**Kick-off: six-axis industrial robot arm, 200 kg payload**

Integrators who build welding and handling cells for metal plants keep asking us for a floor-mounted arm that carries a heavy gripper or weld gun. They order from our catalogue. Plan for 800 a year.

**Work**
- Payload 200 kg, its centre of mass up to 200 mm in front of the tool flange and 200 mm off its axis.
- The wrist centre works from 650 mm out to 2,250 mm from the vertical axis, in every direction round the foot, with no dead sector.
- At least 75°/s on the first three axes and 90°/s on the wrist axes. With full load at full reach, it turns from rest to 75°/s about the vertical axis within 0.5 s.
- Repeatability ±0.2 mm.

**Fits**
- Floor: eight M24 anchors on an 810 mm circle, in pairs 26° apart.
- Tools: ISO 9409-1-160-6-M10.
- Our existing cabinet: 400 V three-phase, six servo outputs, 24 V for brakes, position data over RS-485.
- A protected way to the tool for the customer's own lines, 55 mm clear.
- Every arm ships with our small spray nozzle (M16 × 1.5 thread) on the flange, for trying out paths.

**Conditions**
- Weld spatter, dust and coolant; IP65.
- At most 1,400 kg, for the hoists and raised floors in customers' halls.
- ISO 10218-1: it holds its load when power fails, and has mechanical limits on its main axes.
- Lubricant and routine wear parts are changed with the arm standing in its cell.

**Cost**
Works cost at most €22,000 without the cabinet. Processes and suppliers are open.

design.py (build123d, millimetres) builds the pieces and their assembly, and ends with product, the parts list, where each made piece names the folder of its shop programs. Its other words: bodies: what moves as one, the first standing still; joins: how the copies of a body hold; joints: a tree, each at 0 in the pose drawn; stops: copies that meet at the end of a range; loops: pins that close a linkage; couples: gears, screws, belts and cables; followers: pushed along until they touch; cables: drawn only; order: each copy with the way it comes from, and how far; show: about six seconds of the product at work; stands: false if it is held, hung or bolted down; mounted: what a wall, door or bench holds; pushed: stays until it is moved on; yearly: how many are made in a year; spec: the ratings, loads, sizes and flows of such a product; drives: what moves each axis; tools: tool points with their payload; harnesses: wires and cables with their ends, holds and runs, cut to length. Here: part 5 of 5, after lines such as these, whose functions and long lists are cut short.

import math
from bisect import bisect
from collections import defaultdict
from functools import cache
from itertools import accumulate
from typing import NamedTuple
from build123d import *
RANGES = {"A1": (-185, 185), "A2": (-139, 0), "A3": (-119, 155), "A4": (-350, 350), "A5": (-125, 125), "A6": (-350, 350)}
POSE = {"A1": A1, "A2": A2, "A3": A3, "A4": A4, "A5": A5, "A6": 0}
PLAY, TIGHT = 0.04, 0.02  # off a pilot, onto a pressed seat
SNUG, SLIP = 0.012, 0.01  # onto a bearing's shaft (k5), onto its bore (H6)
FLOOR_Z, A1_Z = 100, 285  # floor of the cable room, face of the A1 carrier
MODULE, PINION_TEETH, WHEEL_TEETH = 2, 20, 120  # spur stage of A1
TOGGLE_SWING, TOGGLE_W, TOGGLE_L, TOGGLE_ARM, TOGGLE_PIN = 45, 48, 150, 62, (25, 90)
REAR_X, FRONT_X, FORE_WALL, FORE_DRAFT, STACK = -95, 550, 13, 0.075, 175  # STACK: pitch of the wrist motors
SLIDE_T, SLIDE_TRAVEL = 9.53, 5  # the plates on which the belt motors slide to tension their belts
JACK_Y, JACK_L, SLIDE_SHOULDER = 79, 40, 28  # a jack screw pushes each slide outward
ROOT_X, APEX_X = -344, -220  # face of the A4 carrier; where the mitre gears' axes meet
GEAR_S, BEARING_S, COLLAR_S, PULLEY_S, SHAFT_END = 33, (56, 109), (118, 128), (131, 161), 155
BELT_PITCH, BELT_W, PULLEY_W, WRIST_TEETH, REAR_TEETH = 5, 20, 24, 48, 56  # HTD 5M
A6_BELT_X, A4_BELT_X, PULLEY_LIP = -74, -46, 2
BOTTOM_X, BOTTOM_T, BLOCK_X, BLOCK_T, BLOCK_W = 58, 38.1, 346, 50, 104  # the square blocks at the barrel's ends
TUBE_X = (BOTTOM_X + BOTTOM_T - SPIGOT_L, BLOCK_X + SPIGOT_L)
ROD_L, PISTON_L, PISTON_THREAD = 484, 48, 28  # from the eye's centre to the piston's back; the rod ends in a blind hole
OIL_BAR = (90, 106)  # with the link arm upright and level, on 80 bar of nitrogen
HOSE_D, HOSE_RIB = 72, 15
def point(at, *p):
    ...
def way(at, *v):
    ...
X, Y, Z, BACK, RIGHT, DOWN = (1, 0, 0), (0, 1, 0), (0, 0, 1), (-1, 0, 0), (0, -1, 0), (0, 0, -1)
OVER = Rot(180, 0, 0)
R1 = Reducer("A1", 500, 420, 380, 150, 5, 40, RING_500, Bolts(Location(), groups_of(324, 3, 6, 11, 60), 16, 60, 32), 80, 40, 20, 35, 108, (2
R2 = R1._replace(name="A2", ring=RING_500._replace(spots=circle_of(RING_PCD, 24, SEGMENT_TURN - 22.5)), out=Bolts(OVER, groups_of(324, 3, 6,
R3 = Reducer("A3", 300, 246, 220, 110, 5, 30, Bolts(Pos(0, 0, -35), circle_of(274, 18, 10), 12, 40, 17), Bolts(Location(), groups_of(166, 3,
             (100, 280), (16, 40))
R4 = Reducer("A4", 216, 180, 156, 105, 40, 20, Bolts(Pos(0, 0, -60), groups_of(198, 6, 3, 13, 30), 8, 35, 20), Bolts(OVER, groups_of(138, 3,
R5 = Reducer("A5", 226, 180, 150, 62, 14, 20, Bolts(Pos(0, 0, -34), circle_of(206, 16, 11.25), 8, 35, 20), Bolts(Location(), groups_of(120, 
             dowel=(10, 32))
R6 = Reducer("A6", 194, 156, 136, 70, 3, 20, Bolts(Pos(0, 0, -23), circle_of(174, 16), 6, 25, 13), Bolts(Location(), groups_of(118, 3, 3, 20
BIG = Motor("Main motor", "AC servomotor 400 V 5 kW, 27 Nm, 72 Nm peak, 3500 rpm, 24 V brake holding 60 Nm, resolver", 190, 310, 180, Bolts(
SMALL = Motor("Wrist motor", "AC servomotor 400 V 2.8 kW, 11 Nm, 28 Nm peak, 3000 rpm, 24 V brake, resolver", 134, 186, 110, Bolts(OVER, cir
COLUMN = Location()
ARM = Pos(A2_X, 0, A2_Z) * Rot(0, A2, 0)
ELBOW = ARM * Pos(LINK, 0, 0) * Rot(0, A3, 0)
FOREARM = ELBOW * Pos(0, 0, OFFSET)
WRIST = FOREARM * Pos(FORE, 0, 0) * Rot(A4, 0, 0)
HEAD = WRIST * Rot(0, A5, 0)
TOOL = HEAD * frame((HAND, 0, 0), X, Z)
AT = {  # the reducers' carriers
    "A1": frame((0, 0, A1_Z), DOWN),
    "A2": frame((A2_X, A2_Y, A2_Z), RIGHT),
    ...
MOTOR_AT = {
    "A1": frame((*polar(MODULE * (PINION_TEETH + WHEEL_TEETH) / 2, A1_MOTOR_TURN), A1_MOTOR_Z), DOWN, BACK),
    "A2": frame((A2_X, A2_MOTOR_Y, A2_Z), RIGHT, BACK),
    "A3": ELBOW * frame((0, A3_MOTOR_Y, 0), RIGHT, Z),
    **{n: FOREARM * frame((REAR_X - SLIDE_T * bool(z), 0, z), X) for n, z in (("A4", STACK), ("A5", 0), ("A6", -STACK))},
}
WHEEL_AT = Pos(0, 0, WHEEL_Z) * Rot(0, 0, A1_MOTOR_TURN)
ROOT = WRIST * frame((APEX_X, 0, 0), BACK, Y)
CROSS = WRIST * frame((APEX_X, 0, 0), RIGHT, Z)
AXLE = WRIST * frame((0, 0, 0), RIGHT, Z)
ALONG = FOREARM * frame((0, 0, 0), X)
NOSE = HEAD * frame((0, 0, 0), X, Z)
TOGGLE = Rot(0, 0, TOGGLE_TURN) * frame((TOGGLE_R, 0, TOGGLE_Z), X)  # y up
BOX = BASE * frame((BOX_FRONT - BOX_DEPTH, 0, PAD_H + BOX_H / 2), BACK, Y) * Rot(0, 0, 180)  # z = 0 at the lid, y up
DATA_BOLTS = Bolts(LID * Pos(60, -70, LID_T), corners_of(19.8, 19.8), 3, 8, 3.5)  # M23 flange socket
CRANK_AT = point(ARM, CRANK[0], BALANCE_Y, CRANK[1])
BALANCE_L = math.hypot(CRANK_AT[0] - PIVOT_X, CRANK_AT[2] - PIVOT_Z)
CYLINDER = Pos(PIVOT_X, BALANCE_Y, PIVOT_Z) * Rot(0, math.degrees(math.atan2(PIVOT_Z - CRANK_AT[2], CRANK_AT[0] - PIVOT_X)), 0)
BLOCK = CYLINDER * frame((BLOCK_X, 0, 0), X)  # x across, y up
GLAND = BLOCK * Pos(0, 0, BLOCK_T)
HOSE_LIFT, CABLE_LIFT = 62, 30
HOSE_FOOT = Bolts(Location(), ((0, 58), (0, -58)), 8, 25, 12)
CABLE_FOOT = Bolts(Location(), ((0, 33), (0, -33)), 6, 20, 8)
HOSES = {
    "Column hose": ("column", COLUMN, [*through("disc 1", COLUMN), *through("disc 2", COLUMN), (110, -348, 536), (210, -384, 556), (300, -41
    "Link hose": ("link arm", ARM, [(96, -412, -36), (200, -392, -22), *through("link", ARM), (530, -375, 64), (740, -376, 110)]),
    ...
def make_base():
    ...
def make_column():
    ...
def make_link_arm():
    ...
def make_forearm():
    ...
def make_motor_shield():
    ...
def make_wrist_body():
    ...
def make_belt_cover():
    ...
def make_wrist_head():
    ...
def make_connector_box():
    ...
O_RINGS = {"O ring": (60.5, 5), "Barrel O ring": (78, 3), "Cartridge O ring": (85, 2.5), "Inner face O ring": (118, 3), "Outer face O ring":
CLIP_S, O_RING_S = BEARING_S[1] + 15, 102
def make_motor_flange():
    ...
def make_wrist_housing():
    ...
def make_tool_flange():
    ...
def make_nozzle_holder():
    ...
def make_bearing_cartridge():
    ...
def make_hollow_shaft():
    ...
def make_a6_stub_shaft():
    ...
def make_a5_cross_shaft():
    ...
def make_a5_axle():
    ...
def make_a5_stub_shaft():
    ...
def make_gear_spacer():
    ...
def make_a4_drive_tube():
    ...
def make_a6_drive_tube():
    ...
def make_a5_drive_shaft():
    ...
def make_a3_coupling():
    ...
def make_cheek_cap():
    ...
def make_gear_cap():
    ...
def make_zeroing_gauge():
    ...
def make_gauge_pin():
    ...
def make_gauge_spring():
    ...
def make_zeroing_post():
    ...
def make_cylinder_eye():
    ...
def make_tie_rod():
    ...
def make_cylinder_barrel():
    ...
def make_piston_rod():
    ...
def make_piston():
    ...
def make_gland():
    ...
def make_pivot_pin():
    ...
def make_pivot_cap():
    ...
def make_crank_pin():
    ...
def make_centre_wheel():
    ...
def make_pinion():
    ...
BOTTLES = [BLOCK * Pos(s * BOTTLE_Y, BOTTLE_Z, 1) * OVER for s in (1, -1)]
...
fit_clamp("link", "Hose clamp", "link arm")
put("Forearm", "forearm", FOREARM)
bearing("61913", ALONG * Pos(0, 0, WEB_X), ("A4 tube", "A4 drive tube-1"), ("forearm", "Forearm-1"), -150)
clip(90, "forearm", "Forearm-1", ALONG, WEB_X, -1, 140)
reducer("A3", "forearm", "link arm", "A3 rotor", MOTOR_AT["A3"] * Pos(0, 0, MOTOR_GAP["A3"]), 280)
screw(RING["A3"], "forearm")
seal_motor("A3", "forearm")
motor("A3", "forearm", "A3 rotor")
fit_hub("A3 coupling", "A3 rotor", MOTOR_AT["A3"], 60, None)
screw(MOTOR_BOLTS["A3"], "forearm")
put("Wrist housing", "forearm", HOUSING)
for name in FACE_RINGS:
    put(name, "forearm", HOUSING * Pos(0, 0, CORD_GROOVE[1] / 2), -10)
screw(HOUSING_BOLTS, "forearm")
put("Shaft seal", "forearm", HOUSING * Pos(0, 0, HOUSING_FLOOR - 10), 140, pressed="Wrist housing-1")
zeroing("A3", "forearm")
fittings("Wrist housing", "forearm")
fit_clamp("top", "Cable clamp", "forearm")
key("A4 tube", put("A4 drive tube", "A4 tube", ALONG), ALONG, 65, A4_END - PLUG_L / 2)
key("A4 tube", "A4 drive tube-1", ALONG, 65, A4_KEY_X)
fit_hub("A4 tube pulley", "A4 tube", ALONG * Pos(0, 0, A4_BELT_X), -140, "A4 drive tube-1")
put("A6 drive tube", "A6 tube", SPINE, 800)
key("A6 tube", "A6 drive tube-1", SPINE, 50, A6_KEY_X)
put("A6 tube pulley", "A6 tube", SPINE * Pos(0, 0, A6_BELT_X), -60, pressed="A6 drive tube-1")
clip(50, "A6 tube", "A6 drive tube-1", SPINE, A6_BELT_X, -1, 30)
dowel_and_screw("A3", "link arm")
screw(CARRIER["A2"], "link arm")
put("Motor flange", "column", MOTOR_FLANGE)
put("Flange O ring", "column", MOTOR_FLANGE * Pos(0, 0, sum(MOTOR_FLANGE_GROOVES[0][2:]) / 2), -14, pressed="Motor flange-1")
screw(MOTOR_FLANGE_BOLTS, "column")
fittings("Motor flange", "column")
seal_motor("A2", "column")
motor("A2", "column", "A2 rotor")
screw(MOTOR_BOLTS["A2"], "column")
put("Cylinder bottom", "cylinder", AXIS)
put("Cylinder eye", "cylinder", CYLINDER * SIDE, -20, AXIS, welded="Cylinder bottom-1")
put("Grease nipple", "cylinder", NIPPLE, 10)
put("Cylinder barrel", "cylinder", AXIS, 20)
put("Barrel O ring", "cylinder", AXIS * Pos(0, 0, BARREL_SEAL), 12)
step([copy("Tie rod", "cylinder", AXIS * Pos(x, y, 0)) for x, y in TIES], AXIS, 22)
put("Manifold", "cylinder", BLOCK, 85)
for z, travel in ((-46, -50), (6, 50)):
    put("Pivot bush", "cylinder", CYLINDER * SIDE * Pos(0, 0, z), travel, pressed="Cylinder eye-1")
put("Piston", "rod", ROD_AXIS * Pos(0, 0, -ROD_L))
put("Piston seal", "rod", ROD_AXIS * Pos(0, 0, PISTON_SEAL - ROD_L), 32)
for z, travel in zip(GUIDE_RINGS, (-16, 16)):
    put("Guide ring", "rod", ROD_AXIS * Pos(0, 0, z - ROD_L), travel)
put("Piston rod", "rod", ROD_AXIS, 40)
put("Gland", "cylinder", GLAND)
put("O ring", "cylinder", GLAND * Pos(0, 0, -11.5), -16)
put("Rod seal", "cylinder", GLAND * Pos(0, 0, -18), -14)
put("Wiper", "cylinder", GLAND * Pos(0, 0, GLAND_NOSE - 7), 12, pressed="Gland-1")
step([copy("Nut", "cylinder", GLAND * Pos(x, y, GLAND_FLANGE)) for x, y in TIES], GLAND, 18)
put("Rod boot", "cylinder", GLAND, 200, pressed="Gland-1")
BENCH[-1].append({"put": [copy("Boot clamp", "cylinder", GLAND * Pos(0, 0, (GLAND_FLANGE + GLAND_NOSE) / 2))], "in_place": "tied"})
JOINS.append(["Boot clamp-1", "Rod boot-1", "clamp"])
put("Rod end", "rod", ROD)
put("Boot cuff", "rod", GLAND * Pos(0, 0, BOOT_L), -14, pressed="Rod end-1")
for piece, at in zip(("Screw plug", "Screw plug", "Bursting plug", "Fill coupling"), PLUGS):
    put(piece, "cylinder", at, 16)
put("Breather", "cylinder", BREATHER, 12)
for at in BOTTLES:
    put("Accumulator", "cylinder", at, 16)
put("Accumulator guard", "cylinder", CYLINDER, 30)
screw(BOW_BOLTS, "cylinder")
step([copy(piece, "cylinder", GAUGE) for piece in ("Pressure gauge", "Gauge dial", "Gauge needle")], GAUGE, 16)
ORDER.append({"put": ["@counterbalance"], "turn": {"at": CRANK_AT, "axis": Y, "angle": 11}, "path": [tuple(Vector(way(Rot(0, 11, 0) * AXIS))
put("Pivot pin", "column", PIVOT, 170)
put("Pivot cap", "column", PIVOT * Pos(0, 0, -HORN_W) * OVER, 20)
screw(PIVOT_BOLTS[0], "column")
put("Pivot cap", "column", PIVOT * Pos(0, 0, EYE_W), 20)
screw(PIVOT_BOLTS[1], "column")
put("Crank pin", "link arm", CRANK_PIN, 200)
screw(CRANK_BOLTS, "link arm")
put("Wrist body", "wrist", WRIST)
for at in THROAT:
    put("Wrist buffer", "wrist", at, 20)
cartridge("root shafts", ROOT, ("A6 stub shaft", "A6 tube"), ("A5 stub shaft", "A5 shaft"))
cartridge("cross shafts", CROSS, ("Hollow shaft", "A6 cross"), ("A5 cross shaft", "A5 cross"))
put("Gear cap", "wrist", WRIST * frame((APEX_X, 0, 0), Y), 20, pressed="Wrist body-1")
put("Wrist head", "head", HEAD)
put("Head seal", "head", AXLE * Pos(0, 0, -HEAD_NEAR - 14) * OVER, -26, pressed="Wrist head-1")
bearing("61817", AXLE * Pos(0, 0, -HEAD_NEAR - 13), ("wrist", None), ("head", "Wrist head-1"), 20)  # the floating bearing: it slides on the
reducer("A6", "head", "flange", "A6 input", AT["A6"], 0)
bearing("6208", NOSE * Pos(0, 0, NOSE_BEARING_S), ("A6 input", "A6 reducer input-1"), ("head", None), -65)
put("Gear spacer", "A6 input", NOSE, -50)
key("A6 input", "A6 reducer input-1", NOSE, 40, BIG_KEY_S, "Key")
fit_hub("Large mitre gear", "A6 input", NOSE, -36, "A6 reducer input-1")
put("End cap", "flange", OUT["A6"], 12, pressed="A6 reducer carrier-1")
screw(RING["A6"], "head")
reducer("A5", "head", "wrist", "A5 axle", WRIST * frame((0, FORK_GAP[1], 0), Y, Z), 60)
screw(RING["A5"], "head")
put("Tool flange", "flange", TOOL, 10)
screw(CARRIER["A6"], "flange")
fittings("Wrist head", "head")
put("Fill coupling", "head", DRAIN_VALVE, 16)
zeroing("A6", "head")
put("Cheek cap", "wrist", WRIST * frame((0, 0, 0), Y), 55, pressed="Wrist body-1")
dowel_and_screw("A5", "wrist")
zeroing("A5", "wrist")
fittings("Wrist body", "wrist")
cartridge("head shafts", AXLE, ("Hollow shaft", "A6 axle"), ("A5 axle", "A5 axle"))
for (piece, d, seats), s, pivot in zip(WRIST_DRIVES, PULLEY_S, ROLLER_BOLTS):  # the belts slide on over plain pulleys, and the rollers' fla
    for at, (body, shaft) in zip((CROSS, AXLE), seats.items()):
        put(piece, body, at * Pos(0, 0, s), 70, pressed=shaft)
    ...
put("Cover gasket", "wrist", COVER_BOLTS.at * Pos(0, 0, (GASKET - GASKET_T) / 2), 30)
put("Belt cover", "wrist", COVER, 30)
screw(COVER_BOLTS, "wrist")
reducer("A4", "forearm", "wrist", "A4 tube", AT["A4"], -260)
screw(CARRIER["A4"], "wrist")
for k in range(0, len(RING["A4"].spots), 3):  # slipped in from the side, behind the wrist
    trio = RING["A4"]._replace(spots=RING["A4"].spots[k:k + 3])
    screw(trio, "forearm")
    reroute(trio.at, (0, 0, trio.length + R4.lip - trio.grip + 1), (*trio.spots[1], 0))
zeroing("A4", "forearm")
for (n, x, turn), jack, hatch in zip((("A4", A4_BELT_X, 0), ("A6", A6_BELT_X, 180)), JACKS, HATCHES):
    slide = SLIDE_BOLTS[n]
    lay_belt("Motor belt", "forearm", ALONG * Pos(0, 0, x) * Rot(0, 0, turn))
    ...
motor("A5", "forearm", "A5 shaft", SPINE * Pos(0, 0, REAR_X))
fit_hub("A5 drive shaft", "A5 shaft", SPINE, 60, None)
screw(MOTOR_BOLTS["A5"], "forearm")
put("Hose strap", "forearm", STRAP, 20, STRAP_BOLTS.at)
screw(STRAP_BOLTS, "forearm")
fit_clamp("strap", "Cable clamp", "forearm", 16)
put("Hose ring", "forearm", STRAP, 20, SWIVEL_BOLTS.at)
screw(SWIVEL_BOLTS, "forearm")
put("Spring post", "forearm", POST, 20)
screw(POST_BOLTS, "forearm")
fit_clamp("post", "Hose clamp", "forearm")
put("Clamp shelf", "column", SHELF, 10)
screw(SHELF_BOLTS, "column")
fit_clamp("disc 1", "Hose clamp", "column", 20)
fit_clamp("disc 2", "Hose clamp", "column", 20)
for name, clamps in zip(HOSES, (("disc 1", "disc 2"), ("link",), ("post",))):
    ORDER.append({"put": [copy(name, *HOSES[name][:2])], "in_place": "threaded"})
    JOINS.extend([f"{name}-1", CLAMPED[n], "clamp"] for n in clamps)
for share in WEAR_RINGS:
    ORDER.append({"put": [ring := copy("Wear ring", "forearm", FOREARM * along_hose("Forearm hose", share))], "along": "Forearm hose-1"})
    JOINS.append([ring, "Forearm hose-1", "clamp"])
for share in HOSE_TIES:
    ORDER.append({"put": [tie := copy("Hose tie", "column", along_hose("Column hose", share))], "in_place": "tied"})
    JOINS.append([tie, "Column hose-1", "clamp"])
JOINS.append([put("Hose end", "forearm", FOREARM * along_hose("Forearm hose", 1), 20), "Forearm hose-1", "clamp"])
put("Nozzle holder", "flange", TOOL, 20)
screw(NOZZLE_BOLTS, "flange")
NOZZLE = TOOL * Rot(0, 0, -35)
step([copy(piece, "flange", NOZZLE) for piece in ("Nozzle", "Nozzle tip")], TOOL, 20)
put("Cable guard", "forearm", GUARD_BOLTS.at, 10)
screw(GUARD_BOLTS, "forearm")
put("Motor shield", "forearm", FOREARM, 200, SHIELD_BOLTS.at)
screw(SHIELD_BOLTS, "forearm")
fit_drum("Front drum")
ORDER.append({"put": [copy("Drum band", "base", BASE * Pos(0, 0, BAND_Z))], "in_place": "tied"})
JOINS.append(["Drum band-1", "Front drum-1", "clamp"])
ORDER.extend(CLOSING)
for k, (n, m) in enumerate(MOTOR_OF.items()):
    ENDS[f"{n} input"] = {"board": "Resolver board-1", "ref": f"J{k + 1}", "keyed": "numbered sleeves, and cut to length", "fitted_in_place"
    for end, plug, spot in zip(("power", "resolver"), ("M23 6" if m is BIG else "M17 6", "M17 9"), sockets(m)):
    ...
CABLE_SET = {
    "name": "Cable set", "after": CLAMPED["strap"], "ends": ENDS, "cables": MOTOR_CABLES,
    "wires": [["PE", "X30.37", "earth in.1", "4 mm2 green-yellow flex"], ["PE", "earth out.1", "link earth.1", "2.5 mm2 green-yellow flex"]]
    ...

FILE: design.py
DATA_LEAD = {
    "name": "Data lead", "after": CLAMPED["strap"],
    "ends": {"X31": {"on": "Data socket-1", "by": "solder", "at": point(DATA_BOLTS.at, 0, 0, -12), "out": way(BOX, *DOWN), "row": way(BOX, *X), "pitch": 3}, "bus": {"board": "Resolver board-1", "ref": "J7"}},
    "runs": [{"via": ["X31", 215, point(BOX, 104, -40, -80), "bus"], "cover": "twisted"}],
    "wires": [[net, f"X31.{pin}", f"bus.{pin}", f"AWG22 {colour}", amps] for pin, (net, colour, amps) in enumerate((("+24V", "red", 0.7), ("GND", "black", 0.7), ("BUS_A", "green", 0.1), ("BUS_B", "yellow", 0.1)), 1)],
}

HARNESSES = [CABLE_SET, DATA_LEAD]


def draped(*stretches):
    """Points (body, frame, spots) that a loose lead passes, each with the way on."""
    spots = [(body, Vector(point(at, *p))) for body, at, *here in stretches for p in here]
    return [[body, tuple(p), tuple((spots[min(k + 1, len(spots) - 1)][1] - spots[max(k - 1, 0)][1]).normalized())] for k, (body, p) in enumerate(spots)]


def hose_bend(*ends):
    return {"d": HOSE_D - 3, "finish": HOSE_BLACK, "through": [[HOSES[n][0], point(at := HOSES[n][1] * along_hose(n, s)), way(at)] for n, s in zip(ends, (1, 0))]}


CABLES = [
    hose_bend("Column hose", "Link hose"), hose_bend("Link hose", "Forearm hose"),
    {"d": 52, "finish": "black rubber", "through": [[body, point(GLAND, 0, 0, z), way(GLAND)] for body, z in (("cylinder", BOOT_SHUT), ("rod", BOOT_L - 4))]},  # the rod boot's stretching folds
    {"d": 12, "finish": "black fabric", "through": draped(("forearm", FOREARM, *((470, -250, 168), (480, -305, 148), (560, -400, 76), (606, -410, 44), (600, -380, 2), (560, -340, 10), (462, -250, 78), (446, -228, 128), (468, -248, 166))))},  # strap round both runs
    {"d": 32, "finish": "#302e2c fabric", "through": draped(
        ("base", COLUMN, (60, -660, 16), (72, -570, 40), (185, -500, 175), (250, -470, 305)), ("column", COLUMN, (255, -455, 480), (176, -372, 680)), ("link arm", COLUMN, (178, -328, 900), (190, -370, 1155)),
        ("forearm", FOREARM, (632, -470, -200), (580, -520, -60), (498, -456, 35), (440, -384, 124), (410, -322, 158), (405, -270, 128), (446, -240, 70), (520, -240, 88), (600, -266, 132), (690, -282, 170),
         (772, -298, 176), (850, -262, 126)),
        ("wrist", WRIST, (-115, -190, 103), (-5, -180, 101)), ("head", HEAD, (140, -134, -24), (172, -114, -58), (204, -82, -92)))},
    {"d": 12, "finish": DARK, "through": draped(("head", HEAD, (198, -88, -86)), ("flange", NOZZLE, (-114, 0, -4), (-92, 0, 18), (-58, 0, 25)))},
]

# ================================================================ motion
def hinge(name, on, moves, at, axis=Z):
    limits = {"range": [end - POSE[name] for end in RANGES[name]]} if name in RANGES else {}
    return {"name": name, "type": "hinge", "on": on, "moves": moves, "at": point(at), "axis": way(at, *axis), **limits}


# The ranges are the controller's. A1, A2, A3 and A5 meet their buffers just beyond them
JOINTS = [
    hinge("A1", "base", "column", Pos(0, 0, A1_Z)), hinge("A2", "column", "link arm", ARM, Y), hinge("A3", "link arm", "forearm", ELBOW, Y),
    hinge("A4", "forearm", "wrist", AT["A4"]), hinge("A5", "wrist", "head", WRIST, Y), hinge("A6", "head", "flange", TOOL),
    *(hinge(body, on, body, at) for body, on, at in (
        ("A1 wheel", "column", WHEEL_AT), ("A1 rotor", "column", MOTOR_AT["A1"] * OVER), ("A2 rotor", "column", MOTOR_AT["A2"]), ("A3 rotor", "forearm", MOTOR_AT["A3"]),
        ("A4 tube", "forearm", ALONG), ("A4 rotor", "forearm", MOTOR_AT["A4"]), ("A5 axle", "wrist", AXLE), ("A5 cross", "wrist", CROSS), ("A5 shaft", "wrist", ROOT),
        ("A6 input", "head", NOSE), ("A6 axle", "head", AXLE), ("A6 cross", "wrist", CROSS), ("A6 tube", "wrist", ROOT), ("A6 rotor", "forearm", MOTOR_AT["A6"] * OVER))),
    hinge("balance pivot", "column", "cylinder", CYLINDER, Y),
    {"name": "balance stroke", "type": "slide", "on": "cylinder", "moves": "rod", "at": point(GLAND), "axis": way(GLAND),
     "range": [round(TUBE_X[0] + ROD_L - BALANCE_L, 1), round(BLOCK_X + BLOCK_T - 22 - PISTON_L + ROD_L - BALANCE_L, 1)]},
    {**hinge("toggle", "column", "toggle", TOGGLE), "range": [-TOGGLE_SWING, TOGGLE_SWING], "holds_by": "load"},
]
COUPLES = [
    *({"follows": body, "drive": n, "ratio": REDUCERS[n].ratio, "between": [f"{n} reducer input-1", "A5 reducer case-1" if n == "A5" else f"{n} reducer discs-1"], "unit": True}
      for n, body in (("A1", "A1 wheel"), ("A2", "A2 rotor"), ("A3", "A3 rotor"), ("A4", "A4 tube"), ("A5", "A5 axle"), ("A6", "A6 input"))),
    {"follows": "A1 rotor", "drive": "A1 wheel", "ratio": -WHEEL_TEETH / PINION_TEETH, "between": ["Pinion-1", "Centre wheel-1"]},
    {"follows": "A4 rotor", "drive": "A4 tube", "between": ["A4 motor pulley-1", "A4 tube pulley-1"], "belt": "Motor belt-1"},
    {"follows": "A5 cross", "drive": "A5 axle", "between": ["Outer wrist pulley-1", "Outer wrist pulley-2"], "belt": "Wrist belt-2"},
    {"follows": "A5 shaft", "drive": "A5 cross", "ratio": -1, "between": ["Small mitre gear-1", "Small mitre gear-2"]},
    {"follows": "A6 axle", "drive": "A6 input", "ratio": -1, "between": ["Large mitre gear-4", "Large mitre gear-3"]},
    {"follows": "A6 cross", "drive": "A6 axle", "between": ["Inner wrist pulley-1", "Inner wrist pulley-2"], "belt": "Wrist belt-1"},
    {"follows": "A6 tube", "drive": "A6 cross", "ratio": -1, "between": ["Large mitre gear-1", "Large mitre gear-2"]},
    {"follows": "A6 rotor", "drive": "A6 tube", "between": ["A6 motor pulley-1", "A6 tube pulley-1"], "belt": "Motor belt-2"},
]
RATINGS = {"A1": (4500, 12000, 86), "A2": (5400, 14500, 84), "A3": (4400, 11000, 84), "A4": (1300, 2900, 100), "A5": (1300, 2900, 110), "A6": (700, 1600, 184)}  # N m, peak, degrees a second


def copies(name, piece):
    return [at * piece for at in PLACES[name]]


if __name__ == "__main__":
    assembly = Compound(children=[
        *copies("Base", make_base()),  # Base
        *copies("Large cable clamp", clamp(38, 50, 24, CABLE_LIFT, CABLE_FOOT)),  # Large cable clamp
        *copies("Zeroing post", make_zeroing_post()),  # Zeroing post
        *copies("Rear drum", make_rear_drum()),  # Rear drum
        *copies("Connector box", make_connector_box()),  # Connector box
        *copies("Grommet", make_grommet()),  # Grommet
        *copies("Cable gland", make_cable_gland()),  # Cable gland
        *copies("Resolver board", make_resolver_board()),  # Resolver board
        *copies("Lid gasket", make_lid_gasket()),  # Lid gasket
        *copies("Box lid", make_box_lid()),  # Box lid
        *copies("Power socket", make_power_socket()),  # Power socket
        *copies("Data socket", make_data_socket()),  # Data socket
        *copies("Column", make_column()),  # Column
        *copies("A1 reducer case", reducer_case(R1)),  # A1 reducer case
        *copies("A1 reducer main bearings", rings(races(R1))),  # A1 reducer main bearings
        *copies("A1 reducer seals", reducer_seals(R1)),  # A1 reducer seals
        *copies("A1 reducer carrier", reducer_carrier(R1)),  # A1 reducer carrier
        *copies("A1 reducer discs", reducer_gears(R1)),  # A1 reducer discs
        *copies("A1 reducer input", reducer_input(R1)),  # A1 reducer input
        *copies("Wheel key", make_wheel_key()),  # Wheel key
        *copies("Centre wheel", make_centre_wheel()),  # Centre wheel
        *copies("Circlip 40", circlip(40)),  # Circlip 40
        *copies("End cap", make_end_cap()),  # End cap
        *copies("Cable clamp", clamp(30, 46, 24, CABLE_LIFT, CABLE_FOOT)),  # Cable clamp
        *copies("Small cable clamp", clamp(18, 34, 24, CABLE_LIFT, CABLE_FOOT)),  # Small cable clamp
        *copies("Screw plug", make_screw_plug()),  # Screw plug
        *copies("Zeroing gauge", make_zeroing_gauge()),  # Zeroing gauge
        *copies("Gauge spring", make_gauge_spring()),  # Gauge spring
        *copies("Gauge pin", make_gauge_pin()),  # Gauge pin
        *copies("Pin clip", make_pin_clip()),  # Pin clip
        *copies("Gauge cap", make_gauge_cap()),  # Gauge cap
        *copies("Gauge holder", make_gauge_holder()),  # Gauge holder
        *copies("Short buffer", buffer(*BUFFERS["Short buffer"])),  # Short buffer
        *copies("Stop toggle", make_stop_toggle()),  # Stop toggle
        *copies("Dowel 25x90", dowel(*TOGGLE_PIN)),  # Dowel 25x90
        *copies("Motor O ring", o_ring(*O_RINGS["Motor O ring"])),  # Motor O ring
        *copies("Main motor housing", motor_housing(BIG)),  # Main motor housing
        *copies("Main motor winding", motor_winding(BIG)),  # Main motor winding
        *copies("Main motor brake", motor_brake(BIG)),  # Main motor brake
        *copies("Main motor resolver", motor_resolver(BIG)),  # Main motor resolver
        *copies("Main motor rotor", motor_rotor(BIG)),  # Main motor rotor
        *copies("Pinion", make_pinion()),  # Pinion
        *copies("A2 reducer case", reducer_case(R2)),  # A2 reducer case
        *copies("A2 reducer main bearings", rings(races(R2))),  # A2 reducer main bearings
        *copies("A2 reducer seals", reducer_seals(R2)),  # A2 reducer seals
        *copies("A2 reducer carrier", reducer_carrier(R2)),  # A2 reducer carrier
        *copies("A2 reducer discs", reducer_gears(R2)),  # A2 reducer discs
        *copies("A2 reducer input", reducer_input(R2)),  # A2 reducer input
        *copies("Stop segment", make_stop_segment()),  # Stop segment
        *copies("Shoulder buffer", buffer(*BUFFERS["Shoulder buffer"])),  # Shoulder buffer
        *copies("Slotted spring pin 16x40", spring_pin(*R3.dowel)),  # Slotted spring pin 16x40
        *copies("Link arm", make_link_arm()),  # Link arm
        *copies("Wall clamp", clamp(30, 46, 24, CABLE_LIFT, CABLE_FOOT, tapped=True)),  # Wall clamp
        *copies("Buffer", buffer(*BUFFERS["Buffer"])),  # Buffer
        *copies("Link plate", make_link_plate()),  # Link plate
        *copies("Hose clamp", clamp(HOSE_D, 98, 40, HOSE_LIFT, HOSE_FOOT)),  # Hose clamp
        *copies("Motor flange", make_motor_flange()),  # Motor flange
        *copies("Flange O ring", o_ring(*O_RINGS["Flange O ring"])),  # Flange O ring
        *copies("Cylinder barrel", make_cylinder_barrel()),  # Cylinder barrel
        *copies("Cylinder bottom", make_cylinder_bottom()),  # Cylinder bottom
        *copies("Cylinder eye", make_cylinder_eye()),  # Cylinder eye
        *copies("Grease nipple", make_grease_nipple()),  # Grease nipple
        *copies("Barrel O ring", o_ring(*O_RINGS["Barrel O ring"])),  # Barrel O ring
        *copies("Tie rod", make_tie_rod()),  # Tie rod
        *copies("Nut", make_nut()),  # Nut
        *copies("Manifold", make_manifold()),  # Manifold
        *copies("Pivot bush", make_pivot_bush()),  # Pivot bush
        *copies("Piston", make_piston()),  # Piston
        *copies("Piston seal", make_piston_seal()),  # Piston seal
        *copies("Guide ring", make_guide_ring()),  # Guide ring
        *copies("O ring", o_ring(*O_RINGS["O ring"])),  # O ring
        *copies("Piston rod", make_piston_rod()),  # Piston rod
        *copies("Gland", make_gland()),  # Gland
        *copies("Rod seal", make_rod_seal()),  # Rod seal
        *copies("Wiper", make_wiper()),  # Wiper
        *copies("Rod boot", make_rod_boot()),  # Rod boot
        *copies("Rod end", make_rod_end()),  # Rod end
        *copies("Boot cuff", make_boot_cuff()),  # Boot cuff
        *copies("Fill coupling", make_fill_coupling()),  # Fill coupling
        *copies("Bursting plug", make_bursting_plug()),  # Bursting plug
        *copies("Breather", make_breather()),  # Breather
        *copies("Accumulator", make_accumulator()),  # Accumulator
        *copies("Accumulator guard", make_accumulator_guard()),  # Accumulator guard
        *copies("Pressure gauge", make_pressure_gauge()),  # Pressure gauge
        *copies("Gauge dial", make_gauge_dial()),  # Gauge dial
        *copies("Gauge needle", make_gauge_needle()),  # Gauge needle
        *copies("Pivot pin", make_pivot_pin()),  # Pivot pin
        *copies("Pivot cap", make_pivot_cap()),  # Pivot cap
        *copies("Crank pin", make_crank_pin()),  # Crank pin
        *copies("Forearm", make_forearm()),  # Forearm
        *copies("Bearing 61913 inner", bearing_ring("61913", outer=False)),  # Bearing 61913 inner
        *copies("Bearing 61913 outer", bearing_ring("61913", outer=True)),  # Bearing 61913 outer
        *copies("Circlip 90", circlip(90)),  # Circlip 90
        *copies("A3 reducer case", reducer_case(R3, pan=True)),  # A3 reducer case
        *copies("A3 reducer main bearings", rings(races(R3))),  # A3 reducer main bearings
        *copies("A3 reducer seals", reducer_seals(R3)),  # A3 reducer seals
        *copies("A3 reducer carrier", reducer_carrier(R3)),  # A3 reducer carrier
        *copies("A3 reducer discs", reducer_gears(R3)),  # A3 reducer discs
        *copies("A3 reducer input", reducer_input(R3)),  # A3 reducer input
        *copies("A3 coupling", make_a3_coupling()),  # A3 coupling
        *copies("A3 clamp ring", make_a3_clamp_ring()),  # A3 clamp ring
        *copies("Wrist housing", make_wrist_housing()),  # Wrist housing
        *copies("Inner face O ring", o_ring(*O_RINGS["Inner face O ring"])),  # Inner face O ring
        *copies("Outer face O ring", o_ring(*O_RINGS["Outer face O ring"])),  # Outer face O ring
        *copies("Shaft seal", lip_seal(*LIP_SEALS["Shaft seal"])),  # Shaft seal
        *copies("A4 drive tube", make_a4_drive_tube()),  # A4 drive tube
        *copies("Key", make_key()),  # Key
        *copies("Long key", make_long_key()),  # Long key
        *copies("A4 tube pulley", make_a4_tube_pulley()),  # A4 tube pulley
        *copies("Set screw M6x6", set_screw(6, 6)),  # Set screw M6x6
        *copies("Bearing 61810 inner", bearing_ring("61810", outer=False)),  # Bearing 61810 inner
        *copies("Bearing 61810 outer", bearing_ring("61810", outer=True)),  # Bearing 61810 outer
        *copies("A6 drive tube", make_a6_drive_tube()),  # A6 drive tube
        *copies("A6 tube pulley", pulley(REAR_TEETH, 50 - TIGHT, 54.6, high=A4_BELT_X + PULLEY_LIP - A6_BELT_X - PULLEY_W)),  # A6 tube pulley
        *copies("Circlip 50", circlip(50)),  # Circlip 50
        *copies("Wrist body", make_wrist_body()),  # Wrist body
        *copies("Wrist buffer", buffer(*BUFFERS["Wrist buffer"])),  # Wrist buffer
        *copies("A6 stub shaft", make_a6_stub_shaft()),  # A6 stub shaft
        *copies("Bearing cartridge", make_bearing_cartridge()),  # Bearing cartridge
        *copies("Bearing 6008 inner", bearing_ring("6008", outer=False)),  # Bearing 6008 inner
        *copies("Bearing 6008 outer", bearing_ring("6008", outer=True)),  # Bearing 6008 outer
        *copies("Circlip 68", circlip(68)),  # Circlip 68
        *copies("Cartridge seal", lip_seal(*LIP_SEALS["Cartridge seal"])),  # Cartridge seal
        *copies("Cartridge O ring", o_ring(*O_RINGS["Cartridge O ring"])),  # Cartridge O ring
        *copies("Inner seal", lip_seal(*LIP_SEALS["Inner seal"])),  # Inner seal
        *copies("Circlip 30", circlip(30)),  # Circlip 30
        *copies("Bearing NA4903 inner", bearing_ring("NA4903", outer=False)),  # Bearing NA4903 inner
        *copies("Bearing NA4903 outer", bearing_ring("NA4903", outer=True)),  # Bearing NA4903 outer
        *copies("A5 stub shaft", make_a5_stub_shaft()),  # A5 stub shaft
        *copies("Bearing 61903 inner", bearing_ring("61903", outer=False)),  # Bearing 61903 inner
        *copies("Bearing 61903 outer", bearing_ring("61903", outer=True)),  # Bearing 61903 outer
        *copies("Large mitre gear", with_set_screw("Large mitre gear", mitre_gear(*MITRES["Large"]))),  # Large mitre gear
        *copies("Small mitre gear", mitre_gear(*MITRES["Small"])),  # Small mitre gear
        *copies("Circlip 17", circlip(17)),  # Circlip 17
        *copies("Hollow shaft", make_hollow_shaft()),  # Hollow shaft
        *copies("A5 cross shaft", make_a5_cross_shaft()),  # A5 cross shaft
        *copies("Gear cap", make_gear_cap()),  # Gear cap
        *copies("Wrist head", make_wrist_head()),  # Wrist head
        *copies("Head seal", lip_seal(*LIP_SEALS["Head seal"])),  # Head seal
        *copies("Bearing 6208 inner", bearing_ring("6208", outer=False)),  # Bearing 6208 inner
        *copies("Bearing 6208 outer", bearing_ring("6208", outer=True)),  # Bearing 6208 outer
        *copies("Bearing 61817 inner", bearing_ring("61817", outer=False)),  # Bearing 61817 inner
        *copies("Bearing 61817 outer", bearing_ring("61817", outer=True)),  # Bearing 61817 outer
        *copies("A6 reducer case", reducer_case(R6)),  # A6 reducer case
        *copies("A6 reducer main bearings", rings(races(R6))),  # A6 reducer main bearings
        *copies("A6 reducer seals", reducer_seals(R6)),  # A6 reducer seals
        *copies("A6 reducer carrier", reducer_carrier(R6)),  # A6 reducer carrier
        *copies("A6 reducer discs", reducer_gears(R6)),  # A6 reducer discs
        *copies("A6 reducer input", reducer_input(R6)),  # A6 reducer input
        *copies("Gear spacer", make_gear_spacer()),  # Gear spacer
        *copies("A5 reducer case", reducer_case(R5, pan=True)),  # A5 reducer case
        *copies("A5 reducer main bearings", rings(races(R5))),  # A5 reducer main bearings
        *copies("A5 reducer seals", reducer_seals(R5)),  # A5 reducer seals
        *copies("A5 reducer carrier", reducer_carrier(R5, recess=60)),  # A5 reducer carrier
        *copies("A5 reducer discs", reducer_gears(R5)),  # A5 reducer discs
        *copies("A5 reducer input", reducer_input(R5)),  # A5 reducer input
        *copies("Tool flange", make_tool_flange()),  # Tool flange
        *copies("Cheek cap", make_cheek_cap()),  # Cheek cap
        *copies("Slotted spring pin 10x32", spring_pin(*R5.dowel)),  # Slotted spring pin 10x32
        *copies("A5 clamp ring", make_a5_clamp_ring()),  # A5 clamp ring
        *copies("A5 axle", make_a5_axle()),  # A5 axle
        *copies("Inner wrist pulley", pulley(WRIST_TEETH, 40 - SLIP, 48, low=PULLEY_S[0] - CLIP_S, flanged=False)),  # Inner wrist pulley
        *copies("Tensioner hub", make_tensioner_hub()),  # Tensioner hub
        *copies("Tensioner roller", make_tensioner_roller()),  # Tensioner roller
        *copies("Wrist belt", belt(WRIST_TEETH, -APEX_X)),  # Wrist belt
        *copies("Outer wrist pulley", pulley(WRIST_TEETH, 17 - TIGHT, 21, low=PULLEY_S[1] - SHAFT_END, flanged=False)),  # Outer wrist pulley
        *copies("Cover gasket", make_cover_gasket()),  # Cover gasket
        *copies("Belt cover", make_belt_cover()),  # Belt cover
        *copies("A4 reducer case", reducer_case(R4)),  # A4 reducer case
        *copies("A4 reducer main bearings", rings(races(R4))),  # A4 reducer main bearings
        *copies("A4 reducer seals", reducer_seals(R4)),  # A4 reducer seals
        *copies("A4 reducer carrier", reducer_carrier(R4, recess=120)),  # A4 reducer carrier
        *copies("A4 reducer discs", reducer_gears(R4)),  # A4 reducer discs
        *copies("A4 reducer input", reducer_input(R4)),  # A4 reducer input
        *copies("Wrist motor housing", motor_housing(SMALL)),  # Wrist motor housing
        *copies("Wrist motor winding", motor_winding(SMALL)),  # Wrist motor winding
        *copies("Wrist motor brake", motor_brake(SMALL)),  # Wrist motor brake
        *copies("Wrist motor resolver", motor_resolver(SMALL)),  # Wrist motor resolver
        *copies("Wrist motor rotor", motor_rotor(SMALL)),  # Wrist motor rotor
        *copies("A4 motor pulley", with_set_screw("A4 motor pulley", pulley(REAR_TEETH, SMALL.shaft - PLAY - TIGHT, 40, low=A4_BELT_X - REAR_X + SLIDE_T - 5, key=SMALL.key, flanged=False))),  # A4 motor pulley
        *copies("Motor slide", make_motor_slide()),  # Motor slide
        *copies("Motor belt", belt(REAR_TEETH, STACK)),  # Motor belt
        *copies("Washer", make_washer()),  # Washer
        *copies("Jack screw", set_screw(6, JACK_L)),  # Jack screw
        *copies("Hatch gasket", make_hatch_gasket()),  # Hatch gasket
        *copies("Belt hatch", make_belt_hatch()),  # Belt hatch
        *copies("A6 motor pulley", with_set_screw("A6 motor pulley", pulley(REAR_TEETH, SMALL.shaft - PLAY - TIGHT, 40, low=A6_BELT_X - REAR_X + SLIDE_T - 5, key=SMALL.key, flanged=False))),  # A6 motor pulley
        *copies("A5 drive shaft", make_a5_drive_shaft()),  # A5 drive shaft
        *copies("Set screw M4x4", set_screw(4, 4)),  # Set screw M4x4
        *copies("Hose strap", make_hose_strap()),  # Hose strap
        *copies("Hose ring", make_hose_ring()),  # Hose ring
        *copies("Spring post", make_spring_post()),  # Spring post
        *copies("Clamp shelf", make_clamp_shelf()),  # Clamp shelf
        *copies("Column hose", hose("Column hose")),  # Column hose
        *copies("Link hose", hose("Link hose")),  # Link hose
        *copies("Forearm hose", hose("Forearm hose")),  # Forearm hose
        *copies("Wear ring", make_wear_ring()),  # Wear ring
        *copies("Hose tie", cable_tie(HOSE_D + 0.6)),  # Hose tie
        *copies("Boot clamp", cable_tie(61.4)),  # Boot clamp
        *copies("Hose end", make_hose_end()),  # Hose end
        *copies("Nozzle holder", make_nozzle_holder()),  # Nozzle holder
        *copies("Nozzle", make_nozzle()),  # Nozzle
        *copies("Nozzle tip", make_nozzle_tip()),  # Nozzle tip
        *copies("Cable guard", make_cable_guard()),  # Cable guard
        *copies("Motor shield", make_motor_shield()),  # Motor shield
        *copies("Front drum", make_front_drum()),  # Front drum
        *copies("Drum band", make_drum_band()),  # Drum band
        *copies("Screw M6x20", cap_screw(6, 20)),  # Screw M6x20
        *copies("Screw M6x12", cap_screw(6, 12)),  # Screw M6x12
        *copies("Screw M3x8", cap_screw(3, 8)),  # Screw M3x8
        *copies("Screw M8x25", cap_screw(8, 25)),  # Screw M8x25
        *copies("Screw M4x10", cap_screw(4, 10)),  # Screw M4x10
        *copies("Screw M5x16", cap_screw(5, 16)),  # Screw M5x16
        *copies("Screw M16x55", cap_screw(16, 55)),  # Screw M16x55
        *copies("Screw M16x60", cap_screw(16, 60)),  # Screw M16x60
        *copies("Screw M12x50", cap_screw(12, 50)),  # Screw M12x50
        *copies("Screw M12x35", cap_screw(12, 35)),  # Screw M12x35
        *copies("Screw M6x10", cap_screw(6, 10)),  # Screw M6x10
        *copies("Screw M16x180", cap_screw(16, 180)),  # Screw M16x180
        *copies("Screw M8x30", cap_screw(8, 30)),  # Screw M8x30
        *copies("Screw M12x30", cap_screw(12, 30)),  # Screw M12x30
        *copies("Screw M12x40", cap_screw(12, 40)),  # Screw M12x40
        *copies("Screw M10x55", cap_screw(10, 55)),  # Screw M10x55
        *copies("Screw M6x25", cap_screw(6, 25)),  # Screw M6x25
        *copies("Screw M8x35", cap_screw(8, 35)),  # Screw M8x35
        *copies("Screw M10x45", cap_screw(10, 45)),  # Screw M10x45
        *copies("Screw M6x30", cap_screw(6, 30)),  # Screw M6x30
        *copies("Screw M8x120", cap_screw(8, 120)),  # Screw M8x120
        *copies("Screw M8x20", cap_screw(8, 20)),  # Screw M8x20
        *copies("Screw M6x16", cap_screw(6, 16)),  # Screw M6x16
        *copies("Screw M10x25", cap_screw(10, 25)),  # Screw M10x25
        *copies("Screw M16x90", cap_screw(16, 90)),  # Screw M16x90
        *copies("Screw M5x12", cap_screw(5, 12)),  # Screw M5x12
        *copies("Screw M5x20", cap_screw(5, 20)),  # Screw M5x20
    ])

product = {
    "name": "Six-axis industrial robot, 200 kg",
    "yearly": 800,
    "pieces": PIECES,
    "bodies": dict(BODIES),
    "joins": JOINS,
    "joints": JOINTS,
    "loops": [{"between": ["rod", "link arm"], "at": CRANK_AT, "axis": Y}],
    "couples": COUPLES,
    "followers": [{"joint": "toggle", "between": ["Stop toggle-1", "Base-1"], "pushed": True}],
    "stops": [{"joint": "toggle", "at": side * TOGGLE_SWING, "between": ["Stop toggle-1", pad]} for side, pad in zip((1, -1), A1_PADS)],
    "drives": [{"joint": n, "by": MOTORS[n], "rated": rated, "peak": peak, "speed": speed, "brake": True, **({"with": {"A5": "A4", "A6": "A5"}[n]} if n in ("A5", "A6") else {})}
               for n, (rated, peak, speed) in RATINGS.items()],
    "tools": [{"on": "Tool flange-1", "at": point(TOOL), "payload_kg": 200}],
    "harnesses": HARNESSES,
    "cables": CABLES,
    "order": ORDER,
    "show": [
        {"move": {"A2": 45, "A3": -65, "A5": 40}, "seconds": 1.3},
        {"move": {"A1": -45, "A2": 78, "A3": -70, "A4": 13, "A5": 125, "A6": 90}, "seconds": 1.3},
        {"move": {"A1": 40, "A2": 70, "A3": -60, "A4": 50, "A5": 110, "A6": -120}, "seconds": 1.6},
        {"move": {"A1": 20, "A2": 40, "A3": -100, "A4": -60, "A5": 20, "A6": 0}, "seconds": 1.4},
        {"move": {"A1": 0, "A2": 0, "A3": 0, "A4": 0, "A5": 0, "A6": 0}, "seconds": 1.4},
    ],
    "stands": False,
    "mounted": ["Base-1"],
    "spec": {"grams": 1245000, "volts": 400, "ip": 65, "mates": [["Tool flange-1", "PCD 160"], ["Base-1", "PCD 810"]],
             "flows": [{"of": "oil", "bar": OIL_BAR[1], "in": point(BLOCK, 26, 0, -20), "out": point(at, 0, 0, 10), "bore": 6} for at in BOTTLES]},
}
